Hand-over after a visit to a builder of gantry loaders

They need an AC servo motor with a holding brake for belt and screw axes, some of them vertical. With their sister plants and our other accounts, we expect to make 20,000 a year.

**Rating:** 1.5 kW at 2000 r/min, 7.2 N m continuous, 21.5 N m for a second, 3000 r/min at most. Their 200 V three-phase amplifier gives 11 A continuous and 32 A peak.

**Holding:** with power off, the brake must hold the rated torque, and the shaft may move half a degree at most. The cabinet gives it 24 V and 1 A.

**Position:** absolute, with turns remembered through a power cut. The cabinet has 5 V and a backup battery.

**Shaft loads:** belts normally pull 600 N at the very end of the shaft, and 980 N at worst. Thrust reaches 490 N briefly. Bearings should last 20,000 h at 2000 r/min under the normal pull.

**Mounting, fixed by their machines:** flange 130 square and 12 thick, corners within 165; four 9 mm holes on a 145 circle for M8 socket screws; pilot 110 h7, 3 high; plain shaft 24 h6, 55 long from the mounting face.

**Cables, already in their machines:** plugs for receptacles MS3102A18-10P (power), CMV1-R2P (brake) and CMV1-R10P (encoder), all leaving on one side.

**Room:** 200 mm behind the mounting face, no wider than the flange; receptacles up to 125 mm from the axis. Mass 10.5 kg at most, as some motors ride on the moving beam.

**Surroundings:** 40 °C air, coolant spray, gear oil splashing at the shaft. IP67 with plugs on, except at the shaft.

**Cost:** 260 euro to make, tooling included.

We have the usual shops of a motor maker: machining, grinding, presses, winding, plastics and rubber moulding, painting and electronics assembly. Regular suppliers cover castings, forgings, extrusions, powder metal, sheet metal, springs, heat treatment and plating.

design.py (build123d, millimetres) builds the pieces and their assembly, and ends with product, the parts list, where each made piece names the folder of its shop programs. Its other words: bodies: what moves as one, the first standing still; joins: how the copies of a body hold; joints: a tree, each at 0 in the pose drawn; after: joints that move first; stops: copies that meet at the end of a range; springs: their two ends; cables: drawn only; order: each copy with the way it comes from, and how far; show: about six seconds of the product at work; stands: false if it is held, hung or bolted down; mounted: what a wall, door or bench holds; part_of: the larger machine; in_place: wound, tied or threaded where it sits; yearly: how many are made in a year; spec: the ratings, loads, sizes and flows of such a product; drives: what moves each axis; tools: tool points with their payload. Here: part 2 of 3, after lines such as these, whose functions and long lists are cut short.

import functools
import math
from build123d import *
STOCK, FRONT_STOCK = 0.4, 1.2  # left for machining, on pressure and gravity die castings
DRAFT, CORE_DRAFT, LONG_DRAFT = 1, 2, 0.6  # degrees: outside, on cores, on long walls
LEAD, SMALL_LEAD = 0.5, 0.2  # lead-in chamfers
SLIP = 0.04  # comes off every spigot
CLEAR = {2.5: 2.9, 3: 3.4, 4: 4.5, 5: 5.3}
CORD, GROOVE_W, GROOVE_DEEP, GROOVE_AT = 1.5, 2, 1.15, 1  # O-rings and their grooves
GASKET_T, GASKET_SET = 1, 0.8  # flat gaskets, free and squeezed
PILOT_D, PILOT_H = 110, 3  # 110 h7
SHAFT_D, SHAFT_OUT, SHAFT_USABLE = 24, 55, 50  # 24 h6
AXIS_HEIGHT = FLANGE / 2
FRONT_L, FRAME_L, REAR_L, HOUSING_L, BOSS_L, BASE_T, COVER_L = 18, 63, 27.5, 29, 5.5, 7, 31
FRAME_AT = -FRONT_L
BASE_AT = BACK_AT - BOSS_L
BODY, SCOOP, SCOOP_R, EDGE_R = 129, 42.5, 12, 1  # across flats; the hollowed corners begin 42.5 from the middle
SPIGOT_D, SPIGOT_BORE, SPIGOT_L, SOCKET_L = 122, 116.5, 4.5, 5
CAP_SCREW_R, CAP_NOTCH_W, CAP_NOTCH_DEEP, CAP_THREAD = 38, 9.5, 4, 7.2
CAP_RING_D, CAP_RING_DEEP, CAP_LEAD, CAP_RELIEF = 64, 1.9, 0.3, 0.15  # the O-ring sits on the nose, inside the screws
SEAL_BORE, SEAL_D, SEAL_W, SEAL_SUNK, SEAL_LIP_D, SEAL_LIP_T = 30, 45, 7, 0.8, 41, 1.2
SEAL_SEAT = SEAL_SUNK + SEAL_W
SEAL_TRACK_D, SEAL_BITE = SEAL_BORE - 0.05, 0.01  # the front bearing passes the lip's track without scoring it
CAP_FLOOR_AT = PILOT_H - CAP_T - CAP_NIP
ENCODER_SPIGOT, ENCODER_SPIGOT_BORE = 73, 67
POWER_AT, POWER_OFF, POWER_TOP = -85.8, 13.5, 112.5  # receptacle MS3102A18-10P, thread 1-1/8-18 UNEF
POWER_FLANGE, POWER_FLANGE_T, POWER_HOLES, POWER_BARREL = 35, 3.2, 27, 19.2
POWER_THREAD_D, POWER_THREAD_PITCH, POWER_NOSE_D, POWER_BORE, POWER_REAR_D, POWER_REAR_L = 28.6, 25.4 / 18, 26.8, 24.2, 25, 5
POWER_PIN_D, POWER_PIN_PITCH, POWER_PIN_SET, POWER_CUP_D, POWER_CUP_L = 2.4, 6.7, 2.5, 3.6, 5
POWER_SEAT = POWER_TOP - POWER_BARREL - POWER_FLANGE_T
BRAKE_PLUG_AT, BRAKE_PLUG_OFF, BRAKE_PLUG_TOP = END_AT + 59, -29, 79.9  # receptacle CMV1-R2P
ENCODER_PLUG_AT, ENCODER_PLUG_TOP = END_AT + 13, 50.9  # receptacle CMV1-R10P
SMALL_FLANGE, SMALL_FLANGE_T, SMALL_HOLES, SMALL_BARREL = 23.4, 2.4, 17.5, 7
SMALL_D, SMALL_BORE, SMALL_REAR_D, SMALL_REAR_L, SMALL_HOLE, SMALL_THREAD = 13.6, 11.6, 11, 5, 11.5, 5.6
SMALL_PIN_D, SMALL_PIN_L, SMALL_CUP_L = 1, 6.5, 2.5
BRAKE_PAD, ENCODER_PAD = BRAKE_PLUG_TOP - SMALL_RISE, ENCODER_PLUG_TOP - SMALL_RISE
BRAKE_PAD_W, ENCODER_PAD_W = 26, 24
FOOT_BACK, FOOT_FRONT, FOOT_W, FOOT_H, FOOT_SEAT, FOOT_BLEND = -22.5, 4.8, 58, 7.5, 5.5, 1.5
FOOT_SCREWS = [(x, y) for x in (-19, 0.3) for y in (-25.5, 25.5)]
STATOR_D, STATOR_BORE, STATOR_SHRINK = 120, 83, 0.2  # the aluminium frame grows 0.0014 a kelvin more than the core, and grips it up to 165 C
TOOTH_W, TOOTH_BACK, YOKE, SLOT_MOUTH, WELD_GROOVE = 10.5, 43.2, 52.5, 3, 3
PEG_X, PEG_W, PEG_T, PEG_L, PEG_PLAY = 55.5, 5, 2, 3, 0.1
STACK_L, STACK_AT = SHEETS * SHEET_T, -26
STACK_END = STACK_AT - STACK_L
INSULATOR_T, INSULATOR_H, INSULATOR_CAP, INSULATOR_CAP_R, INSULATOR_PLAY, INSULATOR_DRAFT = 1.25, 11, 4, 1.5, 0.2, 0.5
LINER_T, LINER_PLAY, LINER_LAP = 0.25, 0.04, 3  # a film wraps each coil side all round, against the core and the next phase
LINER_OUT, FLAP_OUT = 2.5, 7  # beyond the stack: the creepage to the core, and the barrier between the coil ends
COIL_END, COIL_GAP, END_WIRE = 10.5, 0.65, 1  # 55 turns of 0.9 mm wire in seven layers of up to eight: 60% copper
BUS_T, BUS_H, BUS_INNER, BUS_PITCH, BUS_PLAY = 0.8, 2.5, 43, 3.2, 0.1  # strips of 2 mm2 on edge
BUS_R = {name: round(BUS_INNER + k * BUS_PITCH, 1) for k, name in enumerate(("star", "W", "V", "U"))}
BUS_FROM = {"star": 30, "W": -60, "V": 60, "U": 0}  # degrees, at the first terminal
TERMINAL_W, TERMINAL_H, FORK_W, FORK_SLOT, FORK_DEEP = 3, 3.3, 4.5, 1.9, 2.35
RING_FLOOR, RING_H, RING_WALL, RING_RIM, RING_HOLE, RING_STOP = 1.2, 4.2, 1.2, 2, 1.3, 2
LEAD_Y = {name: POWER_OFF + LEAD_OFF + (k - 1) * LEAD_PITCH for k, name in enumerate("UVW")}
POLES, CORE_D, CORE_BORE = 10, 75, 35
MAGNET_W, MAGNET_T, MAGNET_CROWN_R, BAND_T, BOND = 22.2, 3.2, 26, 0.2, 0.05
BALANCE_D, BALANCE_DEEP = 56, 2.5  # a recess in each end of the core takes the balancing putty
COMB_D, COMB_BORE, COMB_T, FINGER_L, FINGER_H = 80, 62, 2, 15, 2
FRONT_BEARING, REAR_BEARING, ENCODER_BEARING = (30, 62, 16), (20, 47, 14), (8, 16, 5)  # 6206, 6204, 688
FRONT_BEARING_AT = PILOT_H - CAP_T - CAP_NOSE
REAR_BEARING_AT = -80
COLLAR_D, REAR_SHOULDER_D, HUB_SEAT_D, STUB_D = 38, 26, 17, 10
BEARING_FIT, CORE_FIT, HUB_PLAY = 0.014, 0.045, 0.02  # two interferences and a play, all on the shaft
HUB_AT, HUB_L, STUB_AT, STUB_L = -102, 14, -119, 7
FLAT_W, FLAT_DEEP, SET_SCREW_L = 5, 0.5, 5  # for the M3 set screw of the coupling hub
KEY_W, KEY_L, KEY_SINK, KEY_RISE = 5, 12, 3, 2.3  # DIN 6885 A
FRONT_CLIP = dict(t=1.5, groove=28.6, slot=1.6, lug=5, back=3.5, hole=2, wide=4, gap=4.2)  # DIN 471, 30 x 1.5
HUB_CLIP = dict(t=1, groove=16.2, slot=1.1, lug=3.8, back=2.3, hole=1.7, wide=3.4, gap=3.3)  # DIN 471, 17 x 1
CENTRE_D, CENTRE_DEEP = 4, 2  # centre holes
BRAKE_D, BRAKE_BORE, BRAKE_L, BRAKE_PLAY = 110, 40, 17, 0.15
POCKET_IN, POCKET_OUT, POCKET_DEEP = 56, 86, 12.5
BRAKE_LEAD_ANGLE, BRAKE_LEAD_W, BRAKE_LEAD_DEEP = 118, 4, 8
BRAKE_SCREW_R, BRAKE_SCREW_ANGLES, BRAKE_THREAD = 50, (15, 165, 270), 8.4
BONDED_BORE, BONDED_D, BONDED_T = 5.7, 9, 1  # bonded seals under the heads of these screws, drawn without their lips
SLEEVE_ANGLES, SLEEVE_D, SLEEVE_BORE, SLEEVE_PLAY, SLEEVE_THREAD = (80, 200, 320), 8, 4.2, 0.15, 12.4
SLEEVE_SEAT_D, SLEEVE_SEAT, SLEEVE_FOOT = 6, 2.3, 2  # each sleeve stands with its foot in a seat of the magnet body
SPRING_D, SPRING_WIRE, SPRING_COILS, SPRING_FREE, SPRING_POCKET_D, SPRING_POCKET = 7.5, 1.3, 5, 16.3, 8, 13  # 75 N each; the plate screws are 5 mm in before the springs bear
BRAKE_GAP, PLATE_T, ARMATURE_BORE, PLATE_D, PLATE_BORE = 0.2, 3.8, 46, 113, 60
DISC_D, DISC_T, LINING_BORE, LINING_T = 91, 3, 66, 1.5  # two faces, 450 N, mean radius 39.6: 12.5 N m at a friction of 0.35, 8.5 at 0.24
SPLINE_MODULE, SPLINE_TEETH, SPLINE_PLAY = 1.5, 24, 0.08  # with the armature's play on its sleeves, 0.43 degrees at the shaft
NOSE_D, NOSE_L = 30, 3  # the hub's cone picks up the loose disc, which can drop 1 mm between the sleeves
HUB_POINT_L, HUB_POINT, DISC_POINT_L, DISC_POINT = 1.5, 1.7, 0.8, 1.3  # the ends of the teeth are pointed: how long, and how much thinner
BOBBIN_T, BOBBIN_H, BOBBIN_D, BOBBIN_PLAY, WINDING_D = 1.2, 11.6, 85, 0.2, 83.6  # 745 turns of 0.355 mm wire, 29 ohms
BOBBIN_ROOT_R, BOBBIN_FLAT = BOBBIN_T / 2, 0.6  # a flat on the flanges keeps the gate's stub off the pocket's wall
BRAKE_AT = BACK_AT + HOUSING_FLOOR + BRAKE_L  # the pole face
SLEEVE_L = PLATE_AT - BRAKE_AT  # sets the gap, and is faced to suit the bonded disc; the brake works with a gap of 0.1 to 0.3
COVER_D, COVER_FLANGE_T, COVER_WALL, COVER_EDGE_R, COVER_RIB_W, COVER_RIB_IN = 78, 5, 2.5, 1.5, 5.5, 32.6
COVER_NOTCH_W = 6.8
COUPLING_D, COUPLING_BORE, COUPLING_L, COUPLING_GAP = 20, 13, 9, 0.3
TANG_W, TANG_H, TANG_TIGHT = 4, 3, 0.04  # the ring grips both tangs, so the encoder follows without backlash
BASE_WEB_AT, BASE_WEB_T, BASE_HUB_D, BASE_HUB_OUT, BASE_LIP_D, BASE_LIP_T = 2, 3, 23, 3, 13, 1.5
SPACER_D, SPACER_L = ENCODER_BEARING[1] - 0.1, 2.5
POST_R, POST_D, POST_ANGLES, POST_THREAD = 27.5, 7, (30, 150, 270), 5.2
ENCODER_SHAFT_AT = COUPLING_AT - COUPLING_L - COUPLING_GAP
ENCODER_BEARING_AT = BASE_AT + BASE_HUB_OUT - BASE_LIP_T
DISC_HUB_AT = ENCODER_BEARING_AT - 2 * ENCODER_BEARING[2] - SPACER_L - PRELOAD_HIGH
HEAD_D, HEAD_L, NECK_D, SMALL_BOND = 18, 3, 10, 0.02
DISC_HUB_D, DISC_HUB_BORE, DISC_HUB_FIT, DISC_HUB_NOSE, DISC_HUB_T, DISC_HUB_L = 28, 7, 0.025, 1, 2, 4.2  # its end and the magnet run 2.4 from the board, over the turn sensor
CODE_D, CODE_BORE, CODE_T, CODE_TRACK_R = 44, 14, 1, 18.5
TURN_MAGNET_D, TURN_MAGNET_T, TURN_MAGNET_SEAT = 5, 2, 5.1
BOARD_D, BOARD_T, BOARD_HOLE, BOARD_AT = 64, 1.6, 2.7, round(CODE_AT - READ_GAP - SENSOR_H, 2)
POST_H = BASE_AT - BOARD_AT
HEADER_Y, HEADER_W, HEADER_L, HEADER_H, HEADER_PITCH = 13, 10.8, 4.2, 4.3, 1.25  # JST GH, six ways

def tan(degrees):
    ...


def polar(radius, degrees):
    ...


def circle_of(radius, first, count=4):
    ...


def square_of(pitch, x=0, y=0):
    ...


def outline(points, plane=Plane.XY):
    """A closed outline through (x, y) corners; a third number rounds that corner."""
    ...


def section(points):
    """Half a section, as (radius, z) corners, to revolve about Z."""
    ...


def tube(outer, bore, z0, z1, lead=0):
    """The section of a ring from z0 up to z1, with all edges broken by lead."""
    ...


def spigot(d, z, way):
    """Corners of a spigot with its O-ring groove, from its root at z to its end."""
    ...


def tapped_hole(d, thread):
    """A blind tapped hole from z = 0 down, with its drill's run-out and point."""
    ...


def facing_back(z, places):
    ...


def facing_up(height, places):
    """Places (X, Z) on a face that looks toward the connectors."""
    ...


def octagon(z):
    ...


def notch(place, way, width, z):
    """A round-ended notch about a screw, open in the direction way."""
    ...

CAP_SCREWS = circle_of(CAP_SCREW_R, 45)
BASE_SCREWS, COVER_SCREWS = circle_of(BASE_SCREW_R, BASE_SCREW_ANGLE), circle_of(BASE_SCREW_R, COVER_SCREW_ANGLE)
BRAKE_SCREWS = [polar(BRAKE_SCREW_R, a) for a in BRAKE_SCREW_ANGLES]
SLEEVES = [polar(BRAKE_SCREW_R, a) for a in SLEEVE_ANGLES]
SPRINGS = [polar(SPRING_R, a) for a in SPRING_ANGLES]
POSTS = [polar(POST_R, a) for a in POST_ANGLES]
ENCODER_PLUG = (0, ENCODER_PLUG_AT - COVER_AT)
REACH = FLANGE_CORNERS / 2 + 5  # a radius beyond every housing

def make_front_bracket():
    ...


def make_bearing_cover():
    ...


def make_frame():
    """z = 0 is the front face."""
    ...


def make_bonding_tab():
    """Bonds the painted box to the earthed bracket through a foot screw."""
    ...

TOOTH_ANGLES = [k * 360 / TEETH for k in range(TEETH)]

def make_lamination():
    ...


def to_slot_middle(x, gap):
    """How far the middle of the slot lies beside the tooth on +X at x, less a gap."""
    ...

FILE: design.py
def make_tooth_insulator():
    """The end cap of the tooth on +X, with a flange to each side of the coil; z = 0 lies on the end of the stack."""
    wide = TOOTH_W / 2
    with BuildPart() as insulator:
        for near, far in ((TOOTH_BACK - INSULATOR_T, TOOTH_BACK), (YOKE, YOKE + INSULATOR_T)):
            flange = [(x, way * to_slot_middle(x, INSULATOR_PLAY)) for x, way in ((near, -1), (far, -1), (far, 1), (near, 1))]
            extrude(outline(flange), amount=INSULATOR_H, taper=INSULATOR_DRAFT)
        cap = [(-wide, 0), (wide, 0), (wide - 0.05, INSULATOR_CAP, INSULATOR_CAP_R), (0.05 - wide, INSULATOR_CAP, INSULATOR_CAP_R)]
        extrude(outline(cap, Plane.YZ.offset(TOOTH_BACK - 0.5)), amount=YOKE - TOOTH_BACK + 1)
        with BuildSketch():
            with Locations(((TOOTH_BACK + YOKE) / 2, 0)):
                RectangleRounded(YOKE - TOOTH_BACK - 0.5, TOOTH_W - 2 * INSULATOR_CAP_R, 1)
        extrude(amount=INSULATOR_CAP - INSULATOR_CAP_R, taper=CORE_DRAFT, mode=Mode.SUBTRACT)
        with BuildSketch():  # the foot, and its peg in the stack
            with Locations((PEG_X - 0.5, 0)):
                RectangleRounded(PEG_T + 2, PEG_W + 1, 0.5)
        extrude(amount=INSULATOR_T, taper=INSULATOR_DRAFT)
        with BuildSketch():
            with Locations((PEG_X, 0)):
                SlotOverall(PEG_W - PEG_PLAY, PEG_T - PEG_PLAY, rotation=90)
        extrude(amount=-PEG_L, taper=CORE_DRAFT)
    return insulator.part


LINER_IN, LINER_BACK, LINER_SIDE = TOOTH_BACK + LINER_PLAY, YOKE - LINER_PLAY, TOOTH_W / 2 + LINER_PLAY
LAP_GAP, FLAP_GAP, FLAP_SET = LINER_T + 3 * LINER_PLAY, 2 * LINER_PLAY, 0.7
# the outside of the film: lap, behind the shoe, along the tooth, along the yoke, and the flap that is folded over the wound coil
LINER_CORNERS = [*((x, to_slot_middle(x, LAP_GAP)) for x in (LINER_IN + LINER_LAP, LINER_IN)), (LINER_IN, LINER_SIDE), (LINER_BACK, LINER_SIDE),
                 *((x, to_slot_middle(x, FLAP_GAP)) for x in (LINER_BACK, LINER_IN + FLAP_SET / 2))]


def film(corners):
    """The section of a folded film, which lies to the left of the corners of its outside."""
    points = [complex(*c) for c in corners]
    ways = [(b - a) / abs(b - a) for a, b in zip(points, points[1:])]
    lefts = [1j * (a + b) / (1 + (a / b).real) for a, b in zip(ways[:1] + ways, ways + ways[-1:])]
    outside, inside = ([(c.real, c.imag, *[radius] * (0 < k < len(points) - 1)) for k, c in enumerate(side)]
                       for side, radius in ((points, 2 * LINER_T), ([p + LINER_T * n for p, n in zip(points, lefts)], LINER_T)))
    return outline(outside + inside[::-1])


def make_slot_liner():
    """Round the coil side at +Y of the tooth on +X; z = 0 is the middle of the stack."""
    root, tip = (Vector(*c) for c in LINER_CORNERS[-2:])
    with BuildPart() as liner:
        extrude(film(LINER_CORNERS), amount=STACK_L / 2 + LINER_OUT, both=True)
        extrude(film([tuple(p)[:2] for p in (root + (tip - root).normalized() * 2 * FLAP_SET, tip)]), amount=STACK_L / 2 + FLAP_OUT, both=True)
    return liner.part


WINDOW_IN, WINDOW_OUT, WINDOW_W = LINER_IN + LINER_T, LINER_BACK - LINER_T, 2 * (LINER_SIDE + LINER_T)


def make_stator_coil():
    """The winding of the tooth on +X; z = 0 is the middle of the stack."""
    with BuildPart() as coil:
        for x in (WINDOW_IN, WINDOW_OUT):
            with BuildSketch(Plane.YZ.offset(x)):
                RectangleRounded(2 * to_slot_middle(x, COIL_GAP), STACK_L + 2 * COIL_END, COIL_END - 1)
        loft()
        with BuildSketch(Plane.YZ):
            RectangleRounded(WINDOW_W, STACK_L + 2 * INSULATOR_CAP, INSULATOR_CAP_R)
        extrude(amount=STATOR_D, mode=Mode.SUBTRACT)
        chamfer(coil.edges().filter_by(Plane.YZ), LINER_T)
    return coil.part


def coil_bus(k):
    """Neighbouring coils are in series: the first of a pair starts on its phase, the second ends on the star point.

    The two coils of a pair are wound in opposite senses, and each pair the other way from the one before.
    """
    return "star" if k % 2 else "UVW"[k // 2 % 3]


# each coil's end comes up through the ring and stands against a terminal, where both are welded
COIL_ENDS = [polar(BUS_R[coil_bus(k)] + (BUS_T + END_WIRE) / 2 * (1 if coil_bus(k) == "star" else -1), a) for k, a in enumerate(TOOTH_ANGLES)]


def arc_degrees(name, length):
    return math.degrees(length / BUS_R[name])


def bus_places(name):
    """Degrees from the strip's start: where its terminals stand, where its fork for the lead stands, and where it ends."""
    margin = arc_degrees(name, TERMINAL_W)
    terminals = sorted((a - BUS_FROM[name]) % 360 + margin for k, a in enumerate(TOOTH_ANGLES) if coil_bus(k) == name)
    forks = [math.degrees(math.acos(y / BUS_R[name])) - BUS_FROM[name] + margin for phase, y in LEAD_Y.items() if phase == name]
    return terminals, forks, terminals[-1] + margin


def bus_start(name):
    return BUS_FROM[name] - arc_degrees(name, TERMINAL_W)


def groove_section(name, z0, z1, play=0):
    return tube(2 * BUS_R[name] + BUS_T + play, 2 * BUS_R[name] - BUS_T - play, z0, z1)


def make_connection_ring():
    """z = 0 lies on the insulators; the grooves for the bus rings open to the rear, and each has a stop for its strip."""
    half = (BUS_T + BUS_PLAY) / 2
    inner, outer = min(BUS_R.values()) - half - RING_WALL, max(BUS_R.values()) + half + RING_WALL
    rim = TOOTH_BACK - INSULATOR_T
    with BuildPart() as ring:
        revolve(section([(rim - RING_WALL, RING_RIM), (rim - 0.1, RING_RIM), (rim - 0.05, 0), (outer + 0.1, 0), (outer, -RING_H), (inner, -RING_H), (rim - RING_WALL - 0.1, 0)]), Axis.Z)
        for name in BUS_R:
            groove = groove_section(name, -RING_H, -RING_FLOOR, BUS_PLAY).rotate(Axis.Z, bus_start(name) - arc_degrees(name, BUS_PLAY))
            revolve(groove, Axis.Z, 360 - arc_degrees(name, RING_STOP), mode=Mode.SUBTRACT)
        with Locations(*COIL_ENDS):
            Hole(RING_HOLE / 2, RING_H)
    return ring.part


def bus_ring(name):
    """A strip on edge that starts on +X; z = 0 lies on the floor of its groove, and its terminals stand out to the rear."""
    (terminals, forks, end), top = bus_places(name), -BUS_H - TERMINAL_H
    with BuildPart() as ring:
        revolve(groove_section(name, -BUS_H, 0), Axis.Z, end)
        for places, width, foot, mode in ((terminals, TERMINAL_W, -BUS_H, Mode.ADD), (forks, FORK_W, -BUS_H, Mode.ADD), (forks, FORK_SLOT, top + FORK_DEEP, Mode.SUBTRACT)):
            for angle in places:
                revolve(groove_section(name, top, foot).rotate(Axis.Z, angle - arc_degrees(name, width / 2)), Axis.Z, arc_degrees(name, width), mode=mode)
    return ring.part


def make_bus_ring_u():
    return bus_ring("U")


def make_bus_ring_v():
    return bus_ring("V")


def make_bus_ring_w():
    return bus_ring("W")


def make_star_ring():
    return bus_ring("star")


# ================================================================ rotor
SHAFT_END = STUB_AT - STUB_L
COLLAR_AT = FRONT_BEARING_AT - FRONT_BEARING[2]
CORE_AT, CORE_END = STACK_AT - BALANCE_DEEP, STACK_END + BALANCE_DEEP
KEY_AT, FLAT_AT, FLAT_R = HUB_AT - HUB_L / 2, STUB_AT - STUB_L / 2, STUB_D / 2 - FLAT_DEEP
RELIEF_W, RELIEF_DEEP = SHAFT_OUT - PILOT_H - SHAFT_USABLE, 0.3  # run-outs for the grinding wheel
# each seat as (diameter, from, to): from the collar toward each end
FRONT_SEATS = [(FRONT_BEARING[0] + BEARING_FIT, COLLAR_AT, PILOT_H), (SHAFT_D - 0.006, PILOT_H, SHAFT_OUT)]
REAR_SEATS = [(CORE_BORE + CORE_FIT, CORE_AT, CORE_END), (REAR_SHOULDER_D, CORE_END, REAR_BEARING_AT), (REAR_BEARING[0] + BEARING_FIT, REAR_BEARING_AT, HUB_AT),
              (HUB_SEAT_D - HUB_PLAY, HUB_AT, STUB_AT), (STUB_D - HUB_PLAY, STUB_AT, SHAFT_END)]
SEAL_TRACK = (SEAL_TRACK_D, FRONT_BEARING_AT, PILOT_H)
CLIP_GROOVES = [(FRONT_CLIP["groove"], FRONT_BEARING_AT, FRONT_BEARING_AT + FRONT_CLIP["slot"]), (HUB_CLIP["groove"], HUB_AT - HUB_L - HUB_CLIP["slot"], HUB_AT - HUB_L)]
RELIEFS = [(round(d) - 2 * RELIEF_DEEP, *sorted((start, start + math.copysign(RELIEF_W, end - start)))) for d, start, end in FRONT_SEATS + REAR_SEATS[:1] + REAR_SEATS[2:]]


def stepped(seats):
    """The corners of a row of seats, each with a lead-in at its far end."""
    corners = []
    for d, start, end in seats:
        lead = 2 * LEAD if d > 22 else LEAD
        corners += [(d / 2, start), (d / 2, end - math.copysign(lead, end - start)), (d / 2 - lead, end)]
    return corners


def make_shaft():
    """z = 0 is the mounting face."""
    with BuildPart() as shaft:
        revolve(section([(0, SHAFT_OUT - CENTRE_DEEP), (CENTRE_D / 2, SHAFT_OUT), *reversed(stepped(FRONT_SEATS)), (COLLAR_D / 2, COLLAR_AT), (COLLAR_D / 2, CORE_AT),
                         *stepped(REAR_SEATS), (CENTRE_D / 2, SHAFT_END), (0, SHAFT_END + CENTRE_DEEP)]), Axis.Z)
        for d, z0, z1 in [SEAL_TRACK, *CLIP_GROOVES, *RELIEFS]:
            revolve(tube(d + 2, d, z0, z1), Axis.Z, mode=Mode.SUBTRACT)
        with BuildSketch(*facing_up(HUB_SEAT_D / 2, [(0, KEY_AT)])):
            SlotOverall(KEY_L, KEY_W, rotation=90)
        extrude(amount=-KEY_SINK, mode=Mode.SUBTRACT)
        with BuildSketch(*facing_up(FLAT_R, [(0, FLAT_AT)])):
            Rectangle(STUB_D, FLAT_W)
        extrude(amount=2 * FLAT_DEEP, mode=Mode.SUBTRACT)
    return shaft.part


CROWN_CENTRE = CORE_D / 2 + MAGNET_T - MAGNET_CROWN_R


def core_mouth(z, way):
    """Corners from the end face at z inward: the recess for the putty, and the lead-in of the bore."""
    return [(BALANCE_D / 2, z), (BALANCE_D / 2, z + way * BALANCE_DEEP), (CORE_BORE / 2 + LEAD, z + way * BALANCE_DEEP), (CORE_BORE / 2, z + way * (BALANCE_DEEP + LEAD))]


def make_rotor_core():
    r = CORE_D / 2
    with BuildPart() as core:
        revolve(section([*core_mouth(0, 1)[::-1], (r - LEAD, 0), (r, LEAD), (r, STACK_L - LEAD), (r - LEAD, STACK_L), *core_mouth(STACK_L, -1)]), Axis.Z)
    return core.part


def make_magnet_comb():
    """z = 0 lies on the core's rear end. The magnets stop on its ring, and its fingers hold them at their pitch."""
    half, foot = math.pi / POLES, CORE_D / 2 + BOND
    finger = [(x, way * (x * math.sin(half) - MAGNET_W / 2 - BOND) / math.cos(half)) for x, way in ((foot, -1), (foot + FINGER_H, -1), (foot + FINGER_H, 1), (foot, 1))]
    with BuildPart() as comb:
        revolve(section([(COMB_BORE / 2, 0), (COMB_BORE / 2 + 0.1, -COMB_T), (COMB_D / 2 - 0.1, -COMB_T), (COMB_D / 2, 0)]), Axis.Z)
        with BuildSketch():
            with PolarLocations(0, POLES, 180 / POLES):
                add(outline(finger))
        extrude(amount=FINGER_L, taper=INSULATOR_DRAFT)
    return comb.part


def make_rotor_magnet():
    """An arc on +X, thin at its edges for little cogging."""
    with BuildPart() as magnet:
        with BuildSketch():
            with Locations((CROWN_CENTRE, 0)):
                Circle(MAGNET_CROWN_R)
            Rectangle(CORE_D, MAGNET_W, align=(Align.MIN, Align.CENTER), mode=Mode.INTERSECT)
            Circle(CORE_D / 2 + BOND, mode=Mode.SUBTRACT)
        extrude(amount=STACK_L)
    return magnet.part


def make_magnet_band():
    """Drawn tight over the magnets' crowns."""
    with BuildPart() as band:
        with BuildSketch():
            for radius, mode in ((MAGNET_CROWN_R + BAND_T, Mode.ADD), (MAGNET_CROWN_R, Mode.SUBTRACT)):
                corner = CROWN_CENTRE + radius / math.cos(math.pi / POLES)
                add(outline([(*p, radius) for p in circle_of(corner, 0, POLES)]), mode=mode)
        extrude(amount=STACK_L)
    return band.part


# ================================================================ brake
def make_magnet_body():
    """z = 0 is the pole face."""
    with BuildPart() as body:
        revolve(tube(BRAKE_D - BRAKE_PLAY, BRAKE_BORE, -BRAKE_L, 0, LEAD), Axis.Z)
        revolve(tube(POCKET_OUT, POCKET_IN, -POCKET_DEEP, 0), Axis.Z, mode=Mode.SUBTRACT)
        with BuildSketch():
            with Locations(polar((POCKET_OUT + BRAKE_D) / 4, BRAKE_LEAD_ANGLE)):
                Rectangle((BRAKE_D - POCKET_OUT) / 2 + 4, BRAKE_LEAD_W, rotation=BRAKE_LEAD_ANGLE)
        extrude(amount=-BRAKE_LEAD_DEEP, mode=Mode.SUBTRACT)
        with Locations(*SPRINGS):
            Hole(SPRING_POCKET_D / 2, SPRING_POCKET)
        with Locations(*SLEEVES):
            add(tapped_hole(4, SLEEVE_THREAD), mode=Mode.SUBTRACT)
            Hole(SLEEVE_SEAT_D / 2, SLEEVE_SEAT)
        with Locations(*facing_back(-BRAKE_L, BRAKE_SCREWS)):
            add(tapped_hole(5, BRAKE_THREAD), mode=Mode.SUBTRACT)
    return body.part


BOBBIN_BORE = POCKET_IN + BOBBIN_PLAY
BOBBIN_BARREL = BOBBIN_BORE + 2 * BOBBIN_T + 0.2
BOBBIN_MOUTH_R = BOBBIN_ROOT_R + BOBBIN_T


def make_brake_bobbin():
    bore, barrel, rim, thin = BOBBIN_BORE / 2, BOBBIN_BARREL / 2, BOBBIN_D / 2, BOBBIN_T - 0.1
    with BuildPart() as bobbin:
        revolve(section([(bore + 0.15, 0, BOBBIN_MOUTH_R), (rim, 0), (rim, thin), (barrel, BOBBIN_T, BOBBIN_ROOT_R), (barrel, BOBBIN_H - BOBBIN_T, BOBBIN_ROOT_R),
                         (rim, BOBBIN_H - thin), (rim, BOBBIN_H), (bore, BOBBIN_H, BOBBIN_MOUTH_R)]), Axis.Z)
        split(bisect_by=Plane.XZ.offset(rim - BOBBIN_FLAT), keep=Keep.BOTTOM)
    return bobbin.part


def make_brake_coil():
    barrel, outside, low, high = BOBBIN_BARREL / 2, WINDING_D / 2, BOBBIN_T, BOBBIN_H - BOBBIN_T
    with BuildPart() as coil:
        revolve(section([(barrel, low, BOBBIN_ROOT_R), (outside, low), (outside, high), (barrel, high, BOBBIN_ROOT_R)]), Axis.Z)
    return coil.part


def make_coil_potting():
    with BuildPart() as resin:
        revolve(tube(POCKET_OUT, POCKET_IN, BOBBIN_H, POCKET_DEEP - 0.3), Axis.Z)
    return resin.part


def make_brake_spring():
    with BuildPart() as spring:
        revolve(tube(SPRING_D, SPRING_D - 2 * SPRING_WIRE, 0, SPRING_POCKET + BRAKE_GAP), Axis.Z)
    return spring.part


def make_armature():
    with BuildPart() as armature:
        revolve(tube(BRAKE_D, ARMATURE_BORE, 0, PLATE_T), Axis.Z)
        for place, angle in zip(SLEEVES, SLEEVE_ANGLES):
            extrude(notch(place, angle, SLEEVE_D + SLEEVE_PLAY, 0), amount=PLATE_T, mode=Mode.SUBTRACT)
    return armature.part


def make_fixed_plate():
    with BuildPart() as plate:
        revolve(tube(PLATE_D, PLATE_BORE, 0, PLATE_T), Axis.Z)
        with Locations(*SLEEVES):
            Hole(CLEAR[4] / 2)
    return plate.part


SLEEVE_FOOT_R = (SLEEVE_SEAT_D - SLIP) / 2
SLEEVE_STEPS = [(SLEEVE_FOOT_R - 0.3, -SLEEVE_FOOT), (SLEEVE_FOOT_R, 0.3 - SLEEVE_FOOT), (SLEEVE_FOOT_R, 0), (SLEEVE_D / 2, 0), (SLEEVE_D / 2, SLEEVE_L - LEAD), (SLEEVE_D / 2 - LEAD, SLEEVE_L)]


def make_sleeve():
    """z = 0 is the shoulder, on the pole face."""
    bore = SLEEVE_BORE / 2
    with BuildPart() as sleeve:
        revolve(section([(bore, -SLEEVE_FOOT), *SLEEVE_STEPS, (bore + SMALL_LEAD, SLEEVE_L), (bore, SLEEVE_L - SMALL_LEAD)]), Axis.Z)
    return sleeve.part


def spline_outline(z, root, tip, thicker):
    """Involute teeth of 20 degrees, root and tip in modules from the pitch circle."""
    pitch = SPLINE_MODULE * SPLINE_TEETH / 2
    base = pitch * math.cos(math.radians(20))
    radii = (pitch - root * SPLINE_MODULE, pitch, pitch + tip * SPLINE_MODULE)

    def involute(r):
        angle = math.acos(min(base / r, 1))
        return math.degrees(math.tan(angle) - angle)

    halves = [90 / SPLINE_TEETH + math.degrees(thicker / 2 / pitch) + involute(pitch) - involute(r) for r in radii]
    with BuildSketch(Plane.XY.offset(z)) as teeth:
        with BuildLine():
            for k in range(SPLINE_TEETH):
                middle, step = k * 360 / SPLINE_TEETH, 360 / SPLINE_TEETH
                ThreePointArc(*[polar(r, middle - h) for r, h in zip(radii, halves)])
                ThreePointArc(*[polar(radii[2], middle + side * halves[2]) for side in (-1, 0, 1)])
                ThreePointArc(*[polar(r, middle + h) for r, h in zip(radii[::-1], halves[::-1])])
                ThreePointArc(polar(radii[0], middle + halves[0]), polar(radii[0], middle + step / 2), polar(radii[0], middle + step - halves[0]))
        make_face()
    return teeth.sketch


SPLINE_SHORT, SPLINE_LONG = 0.7, 0.9  # modules from the pitch circle, to a tooth's tip and to its root
HUB_ROOT_R = SPLINE_MODULE * (SPLINE_TEETH / 2 - SPLINE_LONG)


def hub_teeth(z):
    return spline_outline(z, SPLINE_LONG, SPLINE_SHORT, -SPLINE_PLAY)


def disc_teeth(z, wider=0):
    return spline_outline(z, SPLINE_SHORT - 0.15 * wider, SPLINE_LONG + 0.05 * wider, wider)


def friction_disc_blank(stock):
    """z = 0 is the front face, where the teeth are pointed."""
    with BuildPart() as disc:
        revolve(tube(DISC_D, HUB_SEAT_D, -stock, DISC_T + stock), Axis.Z)
        loft([disc_teeth(-stock, DISC_POINT * (1 + stock / DISC_POINT_L)), disc_teeth(DISC_POINT_L), disc_teeth(DISC_T + stock)], ruled=True, mode=Mode.SUBTRACT)
    return disc.part


def make_friction_disc():
    return friction_disc_blank(0)


def make_lining():
    with BuildPart() as lining:
        revolve(tube(DISC_D, LINING_BORE, 0, LINING_T), Axis.Z)
    return lining.part


def hub_bore(z, d):
    with BuildSketch(Plane.XY.offset(z)) as bore:
        Circle(d / 2)
        Rectangle(KEY_W, HUB_SEAT_D / 2 + KEY_RISE, align=(Align.CENTER, Align.MIN))
    return bore.sketch


def brake_hub_blank(bore):
    """z = 0 is the end of the nose, which finds the disc before the pointed teeth do."""
    with BuildPart() as hub:
        loft([spline_outline(NOSE_L, SPLINE_LONG + 0.1, 0.2, -HUB_POINT), hub_teeth(NOSE_L + HUB_POINT_L), hub_teeth(HUB_L)], ruled=True)
        revolve(section([(0, 0), (NOSE_D / 2, 0), (HUB_ROOT_R - 0.25, NOSE_L), (0, NOSE_L)]), Axis.Z)
        extrude(hub_bore(0, bore), amount=HUB_L, mode=Mode.SUBTRACT)
    return hub.part


def make_brake_hub():
    return brake_hub_blank(HUB_SEAT_D)


# ================================================================ encoder
def coupling_hub_blank(bore, lug_w):
    """z = 0 is the face that carries the lugs."""
    with BuildPart() as hub:
        revolve(tube(COUPLING_D, bore, 0, STUB_L), Axis.Z)
        with BuildSketch():
            Circle(COUPLING_D / 2)
            Circle(COUPLING_BORE / 2, mode=Mode.SUBTRACT)
            Rectangle(COUPLING_D, lug_w, mode=Mode.INTERSECT)
        extrude(amount=-TANG_H)
    return hub.part


def make_coupling_hub():
    with BuildPart() as hub:
        add(coupling_hub_blank(STUB_D, TANG_W))
        with Locations(*facing_up(COUPLING_D / 2, [(0, STUB_L / 2)])):
            Hole(3 / 2, COUPLING_D / 2)  # tapped M3
    return hub.part


def coupling_ring_blank(slot_w):
    """The floating middle of the Oldham coupling; z = 0 is its middle."""
    r, bore, half, mouth = COUPLING_D / 2, COUPLING_BORE / 2, COUPLING_L / 2, TANG_W / 2 + 0.4
    side = [(mouth, half), (slot_w / 2, half - mouth + slot_w / 2), (slot_w / 2, half - TANG_H)]
    slot = side + [(-x, z) for x, z in reversed(side)]
    with BuildPart() as ring:
        revolve(section([(bore, 0), (bore + 0.1, -half), (r - 0.1, -half), (r, 0), (r - 0.1, half), (bore + 0.1, half)]), Axis.Z)
        for plane, way in ((Plane.YZ, 1), (Plane.XZ, -1)):
            extrude(outline([(x, way * z) for x, z in slot], plane), amount=COUPLING_D, both=True, mode=Mode.SUBTRACT)
    return ring.part


def make_coupling_ring():
    return coupling_ring_blank(TANG_W - TANG_TIGHT)


ENCODER_SHAFT_L = ENCODER_SHAFT_AT - DISC_HUB_AT + DISC_HUB_L
ENCODER_SHOULDER = ENCODER_BEARING_AT - ENCODER_SHAFT_AT
ENCODER_SEAT_R, DISC_HUB_SEAT_R, DISC_HUB_STOP = (ENCODER_BEARING[0] - SMALL_BOND) / 2, (DISC_HUB_BORE + DISC_HUB_FIT) / 2, DISC_HUB_AT - ENCODER_SHAFT_AT
ENCODER_STEPS = [(HEAD_D / 2, TANG_H), (HEAD_D / 2, -HEAD_L), (NECK_D / 2, -HEAD_L), (NECK_D / 2, ENCODER_SHOULDER), (ENCODER_SEAT_R, ENCODER_SHOULDER),
                 (ENCODER_SEAT_R, DISC_HUB_STOP), (DISC_HUB_SEAT_R, DISC_HUB_STOP), (DISC_HUB_SEAT_R, 0.3 - ENCODER_SHAFT_L), (DISC_HUB_SEAT_R - 0.3, -ENCODER_SHAFT_L)]


def make_encoder_shaft():
    """z = 0 is the face of the head, under the tang. The bearings slide on; only the disc hub is pressed, up to a shoulder."""
    pocket, end = TURN_MAGNET_SEAT / 2, -ENCODER_SHAFT_L
    with BuildPart() as shaft:
        revolve(section([(0, TANG_H), *ENCODER_STEPS, (pocket, end), (pocket, end + TURN_MAGNET_T), (0, end + TURN_MAGNET_T)]), Axis.Z)
        with BuildSketch():
            Rectangle(HEAD_D + 1, HEAD_D + 1)
            Rectangle(TANG_W, HEAD_D + 1, mode=Mode.SUBTRACT)
        extrude(amount=TANG_H, mode=Mode.SUBTRACT)
    return shaft.part


def make_bearing_spacer():
    with BuildPart() as spacer:
        revolve(tube(SPACER_D, BASE_LIP_D, 0, SPACER_L, SMALL_LEAD), Axis.Z)
    return spacer.part


DISC_HUB_LEAD, DISC_SEAT, DISC_PILOT_R = 0.15, -DISC_HUB_NOSE - DISC_HUB_T, CODE_BORE / 2 - 0.05
DISC_HUB_STEPS = [(NECK_D / 2, 0), (NECK_D / 2, -DISC_HUB_NOSE), (DISC_HUB_D / 2, -DISC_HUB_NOSE), (DISC_HUB_D / 2, DISC_SEAT), (DISC_PILOT_R, DISC_SEAT),
                  (DISC_PILOT_R, SMALL_LEAD - DISC_HUB_L), (DISC_PILOT_R - SMALL_LEAD, -DISC_HUB_L)]


def make_disc_hub():
    """z = 0 stops on the shaft's shoulder, and backs the inner ring of the rear bearing against its spring."""
    bore = DISC_HUB_BORE / 2
    with BuildPart() as hub:
        revolve(section([(bore + DISC_HUB_LEAD, 0), *DISC_HUB_STEPS, (bore, -DISC_HUB_L), (bore, -DISC_HUB_LEAD)]), Axis.Z)
    return hub.part


BASE_HUB_END = DISC_HUB_AT - BASE_AT

def encoder_base_casting():
    """z = 0 is the face against the brake housing; the die parts there."""
    front, back, raw, rim, hub = STOCK, -BASE_T - STOCK, ENCODER_SPIGOT / 2 + STOCK, ENCODER_SPIGOT_BORE / 2, BASE_HUB_D / 2
    web, bore, lip = -BASE_WEB_AT - BASE_WEB_T, ENCODER_BEARING[1] / 2 - STOCK, BASE_HUB_OUT - BASE_LIP_T - STOCK
    with BuildPart() as casting:
        extrude(octagon(front), amount=back - front, taper=DRAFT)
        revolve(section([(0, front + SPIGOT_L), (raw, front + SPIGOT_L), (raw + 0.2, front), (raw + 0.2, back), (raw, back - SPIGOT_L), (0, back - SPIGOT_L)]), Axis.Z)
        revolve(section([(0, front + SPIGOT_L), (rim + 0.2, front + SPIGOT_L), (rim - 0.2, -BASE_WEB_AT, 1), (hub + 0.2, -BASE_WEB_AT, 1), (hub - 0.1, BASE_HUB_OUT), (0, BASE_HUB_OUT)]), Axis.Z, mode=Mode.SUBTRACT)
        revolve(section([(0, back - SPIGOT_L - 1), (rim + 0.25, back - SPIGOT_L - 1), (rim - 0.2, web, 1), (hub + 0.2, web, 1), (hub - 0.1, BASE_HUB_END), (bore + 0.1, BASE_HUB_END), (bore - 0.4, lip),
                         (BASE_LIP_D / 2 - STOCK, lip), (BASE_LIP_D / 2 - STOCK - 0.15, BASE_HUB_OUT), (0, BASE_HUB_OUT)]), Axis.Z, mode=Mode.SUBTRACT)
        with BuildSketch(Plane.XY.offset(web)):
            with Locations(*POSTS):
                Circle(POST_D / 2 + 0.2)
        extrude(amount=-POST_H - STOCK - web, taper=CORE_DRAFT)
    return casting.part


BASE_SEAT_R = (ENCODER_BEARING[1] + SMALL_BOND) / 2
BASE_BORE = [(BASE_SEAT_R + 0.3, BASE_HUB_END), (BASE_SEAT_R, BASE_HUB_END + 0.3), (BASE_SEAT_R, BASE_HUB_OUT - BASE_LIP_T),
             (BASE_LIP_D / 2, BASE_HUB_OUT - BASE_LIP_T), (BASE_LIP_D / 2, BASE_HUB_OUT + 1)]


def make_encoder_base():
    inside = ENCODER_SPIGOT_BORE / 2 - 1
    with BuildPart() as base:
        add(encoder_base_casting())
        for z, way in ((0, 1), (-BASE_T, -1)):
            revolve(section([(REACH, z), *spigot(ENCODER_SPIGOT, z, way), (inside, z + way * SPIGOT_L), (inside, z + way * (SPIGOT_L + 1)), (REACH, z + way * (SPIGOT_L + 1))]), Axis.Z, mode=Mode.SUBTRACT)
        revolve(section([(0, BASE_HUB_END), *BASE_BORE, (0, BASE_HUB_OUT + 1)]), Axis.Z, mode=Mode.SUBTRACT)
        split(bisect_by=Plane.XY.offset(-POST_H), keep=Keep.TOP)
        with Locations(*BASE_SCREWS):
            Hole(CLEAR[3] / 2, BASE_T + 1)
        with Locations(*COVER_SCREWS):
            Hole(3 / 2, BASE_T + 1)  # tapped M3
        with Locations(*facing_back(-POST_H, POSTS)):
            add(tapped_hole(2.5, POST_THREAD), mode=Mode.SUBTRACT)
    return base.part


def encoder_cover_casting():
    """z = 0 is the face against the encoder base; the die parts there."""
    r, room, floor = COVER_D / 2, ENCODER_SPIGOT / 2 - STOCK, COVER_WALL - COVER_L
    taper, pad = (COVER_L - COVER_FLANGE_T) * tan(DRAFT), ENCODER_PAD + STOCK + 0.5
    with BuildPart() as casting:
        extrude(octagon(STOCK), amount=-COVER_FLANGE_T - STOCK, taper=DRAFT)
        revolve(section([(0, 0), (r, 0), (r, -COVER_FLANGE_T), (r - taper, -COVER_L, COVER_EDGE_R), (0, -COVER_L)]), Axis.Z)
        extrude(outline([(x * (ENCODER_PAD_W / 2 + taper), y) for x, y in ((-1, COVER_RIB_IN), (1, COVER_RIB_IN), (1, pad), (-1, pad))], Plane.XY.offset(-COVER_FLANGE_T)),
                amount=COVER_FLANGE_T - COVER_L, taper=DRAFT)
        revolve(section([(0, STOCK), (room + 0.1, STOCK), (room - 0.7, floor, 1.5), (0, floor)]), Axis.Z, mode=Mode.SUBTRACT)
        for x in (-SMALL_HOLES / 2, SMALL_HOLES / 2):  # ribs for the receptacle's screws
            left, right, root = x - COVER_RIB_W / 2 - 0.3, x + COVER_RIB_W / 2 + 0.3, COVER_RIB_IN - 0.4
            extrude(outline([(left, root, 1.5), (right, root, 1.5), (right, r - 1), (left, r - 1)], Plane.XY.offset(floor - 1)), amount=0.5 - SOCKET_L - floor, taper=DRAFT)
        for k, screw in enumerate(BASE_SCREWS):  # notches round the heads of the base's screws
            extrude(notch(screw, 45 + 90 * k, COVER_NOTCH_W, -COVER_FLANGE_T), amount=COVER_FLANGE_T + STOCK, taper=CORE_DRAFT, mode=Mode.SUBTRACT)
        with BuildSketch(Plane.XY.offset(-COVER_FLANGE_T)):
            with Locations(*COVER_SCREWS):
                Circle(CLEAR[3] / 2 + 0.25)
        extrude(amount=COVER_FLANGE_T + STOCK, taper=1.5 * CORE_DRAFT, mode=Mode.SUBTRACT)
    return casting.part


COVER_SOCKET = [(ENCODER_SPIGOT / 2 + LEAD, 0), (ENCODER_SPIGOT / 2, -LEAD), (ENCODER_SPIGOT / 2, -SOCKET_L), (ENCODER_SPIGOT / 2 - 2, -SOCKET_L)]
COVER_PAD_FROM = -COVER_FLANGE_T - 0.5


def make_encoder_cover():
    with BuildPart() as cover:
        add(encoder_cover_casting())
        revolve(section([(0, 1), (REACH, 1), (REACH, 0), *COVER_SOCKET, (0, -SOCKET_L)]), Axis.Z, mode=Mode.SUBTRACT)
        with Locations((0, ENCODER_PAD, COVER_PAD_FROM)):
            Box(COVER_D, 2, COVER_L, align=(Align.CENTER, Align.MIN, Align.MAX), mode=Mode.SUBTRACT)
        with Locations(*facing_up(ENCODER_PAD, [ENCODER_PLUG])):
            Hole(SMALL_HOLE / 2, 10)
        with Locations(*facing_up(ENCODER_PAD, square_of(SMALL_HOLES, *ENCODER_PLUG))):
            add(tapped_hole(2.5, SMALL_THREAD), mode=Mode.SUBTRACT)
    return cover.part


def make_encoder_board():
    """Its underside faces the code disc."""
    with BuildPart() as board:
        Cylinder(BOARD_D / 2, BOARD_T, align=(Align.CENTER, Align.CENTER, Align.MIN))
        with Locations(*POSTS):
            Hole(BOARD_HOLE / 2)
    return board.part


# ================================================================ bought parts
def make_ring(outer, bore, width, lead=0):
    with BuildPart() as ring:
        revolve(tube(outer, bore, 0, width, lead), Axis.Z)
    return ring.part


def make_bearing_ring(bore, outside, width, inner):
    """The inner ring, or the outer ring with the balls and seals."""
    race, lead = bore + 0.32 * (outside - bore), 0.3 if bore < 10 else 0.8
    with BuildPart() as ring:
        if inner:
            revolve(section([(bore / 2 + lead, 0), (race / 2, 0), (race / 2, width), (bore / 2 + lead, width), (bore / 2, width - lead), (bore / 2, lead)]), Axis.Z)
        else:
            land, seal = (outside - 0.3 * (outside - bore)) / 2, race / 2 + 0.3
            revolve(section([(seal, 0.3), (land, 0.3), (land, 0), (outside / 2 - lead, 0), (outside / 2, lead), (outside / 2, width - lead), (outside / 2 - lead, width), (land, width),
                             (land, width - 0.3), (seal, width - 0.3)]), Axis.Z)
        with Locations((0, 0, width / 2)):  # the row of balls, and its track in the inner ring
            Torus((bore + outside) / 4, 0.125 * (outside - bore) + 0.04 * inner, mode=Mode.SUBTRACT if inner else Mode.ADD)
    return ring.part


def make_oil_seal():
    """The closed back lies on z = 0; the lip and its garter spring face +z, the oil in the machine."""
    r = SEAL_TRACK_D / 2 - SEAL_BITE
    h, w = SEAL_D / 2 - r, SEAL_W
    case = [(0.93, 0), (1, 0.1), (1, 0.9), (0.93, 1), (0.76, 1), (0.72, 0.95), (0.72, 0.28)]
    lips = [(0.3, 0.28), (0.25, 0.42), (0.3, 0.56), (0.41, 0.62), (0.41, 0.72), (0.36, 0.88), (0.3, 0.95), (0.23, 0.95), (0, 0.72), (0.205, 0.28), (0.22, 0)]
    with BuildPart() as seal:
        revolve(section([(r + a * h, b * w) for a, b in case] + [(r + a * w, b * w) for a, b in lips]), Axis.Z)
    return seal.part


def make_o_ring(d):
    """As it sits between its groove's floor and a bore of d, which squeeze it by 23%."""
    with BuildPart() as ring:
        Torus((d - GROOVE_DEEP) / 2, CORD / 2)
    return ring.part


def make_wave_washer(outside, bore, t, high):
    wave = (high - t) / 2
    rims = [Edge.make_spline([(*polar(d / 2, a), wave + wave * math.cos(math.radians(3 * a))) for a in range(0, 360, 10)], periodic=True) for d in (bore, outside)]
    with BuildPart() as washer:
        extrude(Face.make_surface_from_curves(*rims), amount=t, dir=(0, 0, 1))
    return washer.part


def make_circlip(t, groove, slot, lug, back, hole, wide, gap):
    inner, across = groove / 2, (gap + wide) / 2
    with BuildPart() as ring:
        with BuildSketch():
            with Locations((0, 0.2 * back)):
                Circle(inner + 0.8 * back)
            with Locations((-across, -0.6 * inner), (across, -0.6 * inner)):
                Rectangle(wide, inner + lug, align=(Align.CENTER, Align.MAX))
            Circle(inner + lug, mode=Mode.INTERSECT)
            Circle(inner, mode=Mode.SUBTRACT)
            Rectangle(gap, inner + 2 * lug, align=(Align.CENTER, Align.MAX), mode=Mode.SUBTRACT)
            down = math.sqrt((inner + lug - hole) ** 2 - across**2)
            with Locations((-across, -down), (across, -down)):
                Circle(hole / 2, mode=Mode.SUBTRACT)
        extrude(amount=t)
    return ring.part


def make_key():
    with BuildPart() as key:
        with BuildSketch():
            SlotOverall(KEY_L, KEY_W)
        extrude(amount=KEY_W)
        chamfer(key.edges().filter_by(Plane.XY), 0.3)
    return key.part


def make_dowel(d, length):
    """ISO 2338."""
    with BuildPart() as pin:
        Cylinder(d / 2, length, align=(Align.CENTER, Align.CENTER, Align.MIN))
        chamfer(pin.edges().filter_by(GeomType.CIRCLE), 0.1 * d)
    return pin.part


def make_set_screw(d, length, key):
    """ISO 4026, with a flat point."""
    tip = 0.12 * d
    with BuildPart() as screw:
        revolve(section([(0, -length), (d / 2 - tip, -length), (d / 2, tip - length), (d / 2, 0), (0, 0)]), Axis.Z)
        with BuildSketch():
            RegularPolygon(key / 2, 6, major_radius=False)
        extrude(amount=-0.65 * d, mode=Mode.SUBTRACT)
    return screw.part


def make_socket_screw(d, length, button=False):
    """ISO 4762, or ISO 7380 with a button head."""
    head, key = {3: (5.5, 2.5), 4: (7, 3), 5: (8.5, 4)}[d]
    high, tip = (0.55 * d if button else d), 0.12 * d
    top = [(0.95 * d, 0), (0.95 * d, 0.2 * high), (0.5 * d, high)] if button else [(head / 2, 0), (head / 2, 0.9 * high), (0.45 * head, high)]
    with BuildPart() as screw:
        revolve(section([(0, -length), (d / 2 - tip, -length), (d / 2, tip - length), (d / 2, 0), *top, (0, high)]), Axis.Z)
        with BuildSketch(Plane.XY.offset(high)):
            RegularPolygon((key - 0.5 * button) / 2, 6, major_radius=False)
        extrude(amount=-0.55 * high, mode=Mode.SUBTRACT)
    return screw.part


def make_pan_screw(d, length):
    """ISO 7045, with a cross recess."""
    head, high = {2.5: (5, 2.1), 3: (5.6, 2.4), 4: (8, 3.1)}[d]
    tip = 0.12 * d
    with BuildPart() as screw:
        revolve(section([(0, -length), (d / 2 - tip, -length), (d / 2, tip - length), (d / 2, 0), (head / 2, 0), (head / 2, high, 0.55 * high), (0, high)]), Axis.Z)
        for plane in (Plane.XZ, Plane.YZ):
            extrude(outline([(-0.3 * head, high), (-0.08 * head, 0.35 * high), (0.08 * head, 0.35 * high), (0.3 * head, high)], plane), amount=0.06 * head, both=True, mode=Mode.SUBTRACT)
    return screw.part


LOCK_WASHER = {3: (5.6, 1), 4: (7, 1.2), 5: (8.8, 1.6)}  # DIN 7980: outside, thickness


def make_lock_washer(d):
    outside, t = LOCK_WASHER[d]
    with BuildPart() as washer:
        revolve(tube(outside, d + 0.1, 0, t), Axis.Z)
        with Locations(Location((outside / 2, 0, t / 2), (30, 0, 0))):
            Box(outside, 0.25, 4 * t, mode=Mode.SUBTRACT)
    return washer.part


TAG_RING, TAG_HOLE, TAG_T, TAG_W, TAG_BEND = 7, 4.3, 0.8, 4, 5  # 3.2 mm2 of copper in the neck, 2.2 beside the hole
TAG_BARREL_D, TAG_BORE, TAG_FOOT, TAG_TOP = 3.9, 2.3, 2.8, 7.6
TAG_BARREL_AT = TAG_BEND + TAG_BORE / 2 + 0.1


def make_earth_tag():
    """A crimp ring terminal with its barrel bent upright."""
    back = TAG_BEND - TAG_T
    with BuildPart() as tag:
        with BuildSketch():
            Circle(TAG_RING / 2)
        extrude(amount=TAG_T)
        neck = [(0, 0), (TAG_BEND, 0, TAG_T + 0.3), (TAG_BEND, TAG_FOOT + 0.5), (back, TAG_FOOT + 0.5), (back, TAG_T, 0.3), (0, TAG_T)]
        extrude(outline(neck, Plane.XZ), amount=TAG_W / 2, both=True)
        Hole(TAG_HOLE / 2)
        with BuildSketch(Plane.XY.offset(TAG_FOOT)):
            with Locations((TAG_BARREL_AT, 0)):
                Circle(TAG_BARREL_D / 2)
                Circle(TAG_BORE / 2, mode=Mode.SUBTRACT)
        extrude(amount=TAG_TOP - TAG_FOOT)
    return tag.part


def flange_outline(side, corner, holes, screw, bore):
    with BuildSketch() as flange:
        RectangleRounded(side, side, corner)
        Circle(bore / 2, mode=Mode.SUBTRACT)
        with Locations(*square_of(holes)):
            Circle(CLEAR[screw] / 2, mode=Mode.SUBTRACT)
    return flange.sketch


def thread_corners(d, pitch, start, turns):
    return [p for k in range(turns) for p in ((d / 2, start + k * pitch), (d / 2, start + (k + 0.15) * pitch), (d / 2 - 0.55 * pitch, start + (k + 0.575) * pitch))]


POWER_INSERT_D, POWER_INSERT_TOP = 22, 7


def make_power_shell():
    """z = 0 is the underside of the flange; the key faces +X."""
    top, bore, root = POWER_FLANGE_T + POWER_BARREL, POWER_INSERT_D / 2, POWER_FLANGE_T + 2
    with BuildPart() as shell:
        extrude(flange_outline(POWER_FLANGE, 4, POWER_HOLES, 3, POWER_INSERT_D), amount=POWER_FLANGE_T)
        revolve(section([(bore, -POWER_REAR_L), (POWER_REAR_D / 2, -POWER_REAR_L), (POWER_REAR_D / 2, 0), (POWER_THREAD_D / 2 + 1.5, 0), (POWER_THREAD_D / 2 + 1.5, POWER_FLANGE_T),
                         (POWER_THREAD_D / 2, POWER_FLANGE_T, 1), *thread_corners(POWER_THREAD_D, POWER_THREAD_PITCH, root, 10),
                         (POWER_NOSE_D / 2, root + 10 * POWER_THREAD_PITCH), (POWER_NOSE_D / 2, top, 0.5), (POWER_BORE / 2, top, 0.4), (POWER_BORE / 2, POWER_INSERT_TOP), (bore, POWER_INSERT_TOP)]), Axis.Z)
        with Locations((POWER_BORE / 2, 0, POWER_INSERT_TOP)):
            Box(2, 2.4, top - POWER_INSERT_TOP - 2, align=(Align.CENTER, Align.CENTER, Align.MIN))
    return shell.part


def make_insert(d, z0, z1, pins, pin_d):
    with BuildPart() as insert:
        with BuildSketch(Plane.XY.offset(z0)):
            Circle(d / 2)
            with Locations(*pins):
                Circle(pin_d / 2, mode=Mode.SUBTRACT)
        extrude(amount=z1 - z0)
    return insert.part


def make_pin(d, tip, rear, cup_d, cup_l):
    """A contact with a round tip and a solder cup."""
    with BuildPart() as pin:
        revolve(section([(0, tip), (d / 2, tip, 0.45 * d), (d / 2, -rear), (cup_d / 2, -rear), (cup_d / 2, -rear - cup_l), (0.36 * cup_d, -rear - cup_l), (0.36 * cup_d, -rear - cup_l / 2), (0, -rear - cup_l / 2)]), Axis.Z)
    return pin.part


SMALL_INSERT_D, SMALL_INSERT_TOP = 9.8, 1.5


def make_small_shell():
    """z = 0 is the underside of the flange."""
    top, bore, root = SMALL_FLANGE_T + SMALL_BARREL, SMALL_INSERT_D / 2, SMALL_FLANGE_T + 3
    with BuildPart() as shell:
        extrude(flange_outline(SMALL_FLANGE, 2.5, SMALL_HOLES, 2.5, SMALL_BORE), amount=SMALL_FLANGE_T)
        revolve(section([(bore, -SMALL_REAR_L), (SMALL_REAR_D / 2, -SMALL_REAR_L), (SMALL_REAR_D / 2, 0), (SMALL_D / 2 + 2, 0), (SMALL_D / 2 + 2, SMALL_FLANGE_T), (SMALL_D / 2, SMALL_FLANGE_T, 1),
                         *thread_corners(SMALL_D, 0.75, root, 4), (SMALL_D / 2, root + 3), (SMALL_D / 2, top, 0.3), (SMALL_BORE / 2, top), (SMALL_BORE / 2, SMALL_INSERT_TOP), (bore, SMALL_INSERT_TOP)]), Axis.Z)
        with Locations((-SMALL_BORE / 2, 0, SMALL_INSERT_TOP)):
            Box(1.2, 1.5, SMALL_BARREL - 1, align=(Align.CENTER, Align.CENTER, Align.MIN))
        with Locations((-SMALL_D / 2, 0, top - 0.4)):  # the lug that the plug's coupling ring catches
            Box(1.4, 3.5, 1.2, align=(Align.CENTER, Align.CENTER, Align.MAX))
    return shell.part


def make_flange_gasket(side, corner, holes, screw, bore):
    with BuildPart() as gasket:
        extrude(flange_outline(side, corner, holes, screw, bore), amount=GASKET_T)
    return gasket.part


def make_turn_magnet():
    with BuildPart() as magnet:
        Cylinder(TURN_MAGNET_D / 2, TURN_MAGNET_T, align=(Align.CENTER, Align.CENTER, Align.MIN))
        chamfer(magnet.edges().filter_by(GeomType.CIRCLE), 0.15)
    return magnet.part


PLUG_W, PLUG_L, PLUG_H, PLUG_IN = HEADER_W - 2, 5.7, HEADER_H - 1.4, 3


def make_board_header():
    """Stands on z = 0, with its mouth toward +Y."""
    with BuildPart() as header:
        Box(HEADER_W, HEADER_L, HEADER_H, align=(Align.CENTER, Align.CENTER, Align.MIN))
        with Locations((0, HEADER_L / 2, HEADER_H / 2)):
            Box(PLUG_W, PLUG_IN, PLUG_H, align=(Align.CENTER, Align.MAX, Align.CENTER), mode=Mode.SUBTRACT)
        with Locations((0, HEADER_L / 2, HEADER_H)):
            Box(3, PLUG_IN, 2, align=(Align.CENTER, Align.MAX, Align.CENTER), mode=Mode.SUBTRACT)  # keyway
    return header.part


def make_harness_plug():
    with BuildPart() as plug:
        Box(PLUG_W + 0.03, PLUG_L, PLUG_H, align=(Align.CENTER, Align.MIN, Align.CENTER))
        Box(3, PLUG_L, HEADER_H / 2, align=(Align.CENTER, Align.MIN, Align.MIN))  # key and latch
    return plug.part


# ================================================================ places
MOTOR = Plane(origin=(0, 0, AXIS_HEIGHT), x_dir=(0, 1, 0), z_dir=(1, 0, 0)).location
FLIP = Rotation(0, 180, 0)


def at(station, place=(0, 0), turn=0):
    """On the motor's axis, or beside it, with the piece's Z toward the shaft's end."""
    return MOTOR * Location((*place, station), turn)


def on_top(station, y, height, place=(0, 0)):
    """On the connector side, with the piece's Z up and its X along the motor."""
    return Location((station + place[0], y + place[1], AXIS_HEIGHT + height))


def on_power(height, place=(0, 0)):
    return on_top(POWER_AT, POWER_OFF, height, place)


def on_brake(rise, place=(0, 0)):
    return on_top(BRAKE_PLUG_AT, BRAKE_PLUG_OFF, BRAKE_PAD + rise, place)


def on_encoder(rise, place=(0, 0)):
    return on_top(ENCODER_PLUG_AT, 0, ENCODER_PAD + rise, place)


BOX_AT = BODY / 2 + GASKET_SET
TAB_AT = BOX_AT + FOOT_SEAT
SQUEEZE = (GASKET_T - GASKET_SET) / 2
RING_MID = GROOVE_AT + GROOVE_W / 2
POCKET_AT = BRAKE_AT - POCKET_DEEP
POWER_PINS = [(a * POWER_PIN_PITCH / 2, b * POWER_PIN_PITCH / 2) for a, b in ((1, -1), (-1, -1), (-1, 1), (1, 1))]  # A, B, C, D: U, V, W, earth
TAB_TURNS = [{(1, 1): 0, (-1, 1): 90, (-1, -1): 180, (1, -1): 270}[math.copysign(1, x), math.copysign(1, y)] for x, y in FOOT_SCREWS]
HEADER = at(BOARD_AT - BOARD_T, (0, HEADER_Y)) * FLIP

if __name__ == "__main__":
    lamination, insulator, liner, coil, magnet = make_lamination(), make_tooth_insulator(), make_slot_liner(), make_stator_coil(), make_rotor_magnet()
    lining, sleeve, spring, tab = make_lining(), make_sleeve(), make_brake_spring(), make_bonding_tab()
    body_o_ring, encoder_o_ring = make_o_ring(SPIGOT_D), make_o_ring(ENCODER_SPIGOT)
    small_inner, small_outer = make_bearing_ring(*ENCODER_BEARING, True), make_bearing_ring(*ENCODER_BEARING, False)
    small_bearings = [ENCODER_BEARING_AT - ENCODER_BEARING[2], DISC_HUB_AT]
    small_gasket = make_flange_gasket(SMALL_FLANGE, 2.5, SMALL_HOLES, 2.5, SMALL_HOLE)
    small_pin = make_pin(SMALL_PIN_D, SMALL_PIN_L, SMALL_REAR_L, 1.5, SMALL_CUP_L)
    power_pin = make_pin(POWER_PIN_D, POWER_FLANGE_T + POWER_BARREL - POWER_PIN_SET, POWER_REAR_L, POWER_CUP_D, POWER_CUP_L)
    washer3, washer5, bonded_seal = make_lock_washer(3), make_lock_washer(5), make_ring(BONDED_D, BONDED_BORE, BONDED_T)
    under3, under4, under5 = (LOCK_WASHER[d][1] for d in (3, 4, 5))
    front_bolt, rear_bolt, brake_screw = make_socket_screw(5, 20), make_socket_screw(5, 70), make_socket_screw(5, 12)
    cap_screw, plate_screw = make_pan_screw(4, 10), make_socket_screw(4, 25, button=True)
    foot_screw, power_screw, base_screw = make_socket_screw(3, 12), make_socket_screw(3, 10), make_socket_screw(3, 12)
    cover_screw, small_screw, board_screw = make_pan_screw(3, 10), make_pan_screw(2.5, 8), make_pan_screw(2.5, 6)
    power_flange, small_flange = POWER_SEAT + POWER_FLANGE_T, GASKET_SET + SMALL_FLANGE_T

    assembly = Compound(children=[
        at(0) * make_front_bracket(),  # Front bracket-1
        at(PILOT_H) * make_bearing_cover(),  # Bearing cover-1
        at(PILOT_H - SEAL_SEAT) * make_oil_seal(),  # Oil seal-1
        at(CAP_FLOOR_AT - CAP_RING_DEEP / 2) * make_o_ring(CAP_RING_D),  # Cover O-ring-1
        *[at(PILOT_H - CAP_NOTCH_DEEP, p) * cap_screw for p in CAP_SCREWS],  # Bearing cover screw
        at(COLLAR_AT) * make_bearing_ring(*FRONT_BEARING, False),  # Front bearing outer-1
        at(COLLAR_AT) * make_bearing_ring(*FRONT_BEARING, True),  # Front bearing inner-1
        at(FRONT_BEARING_AT) * make_circlip(**FRONT_CLIP),  # Front circlip-1
        at(FRAME_AT) * make_frame(),  # Frame-1
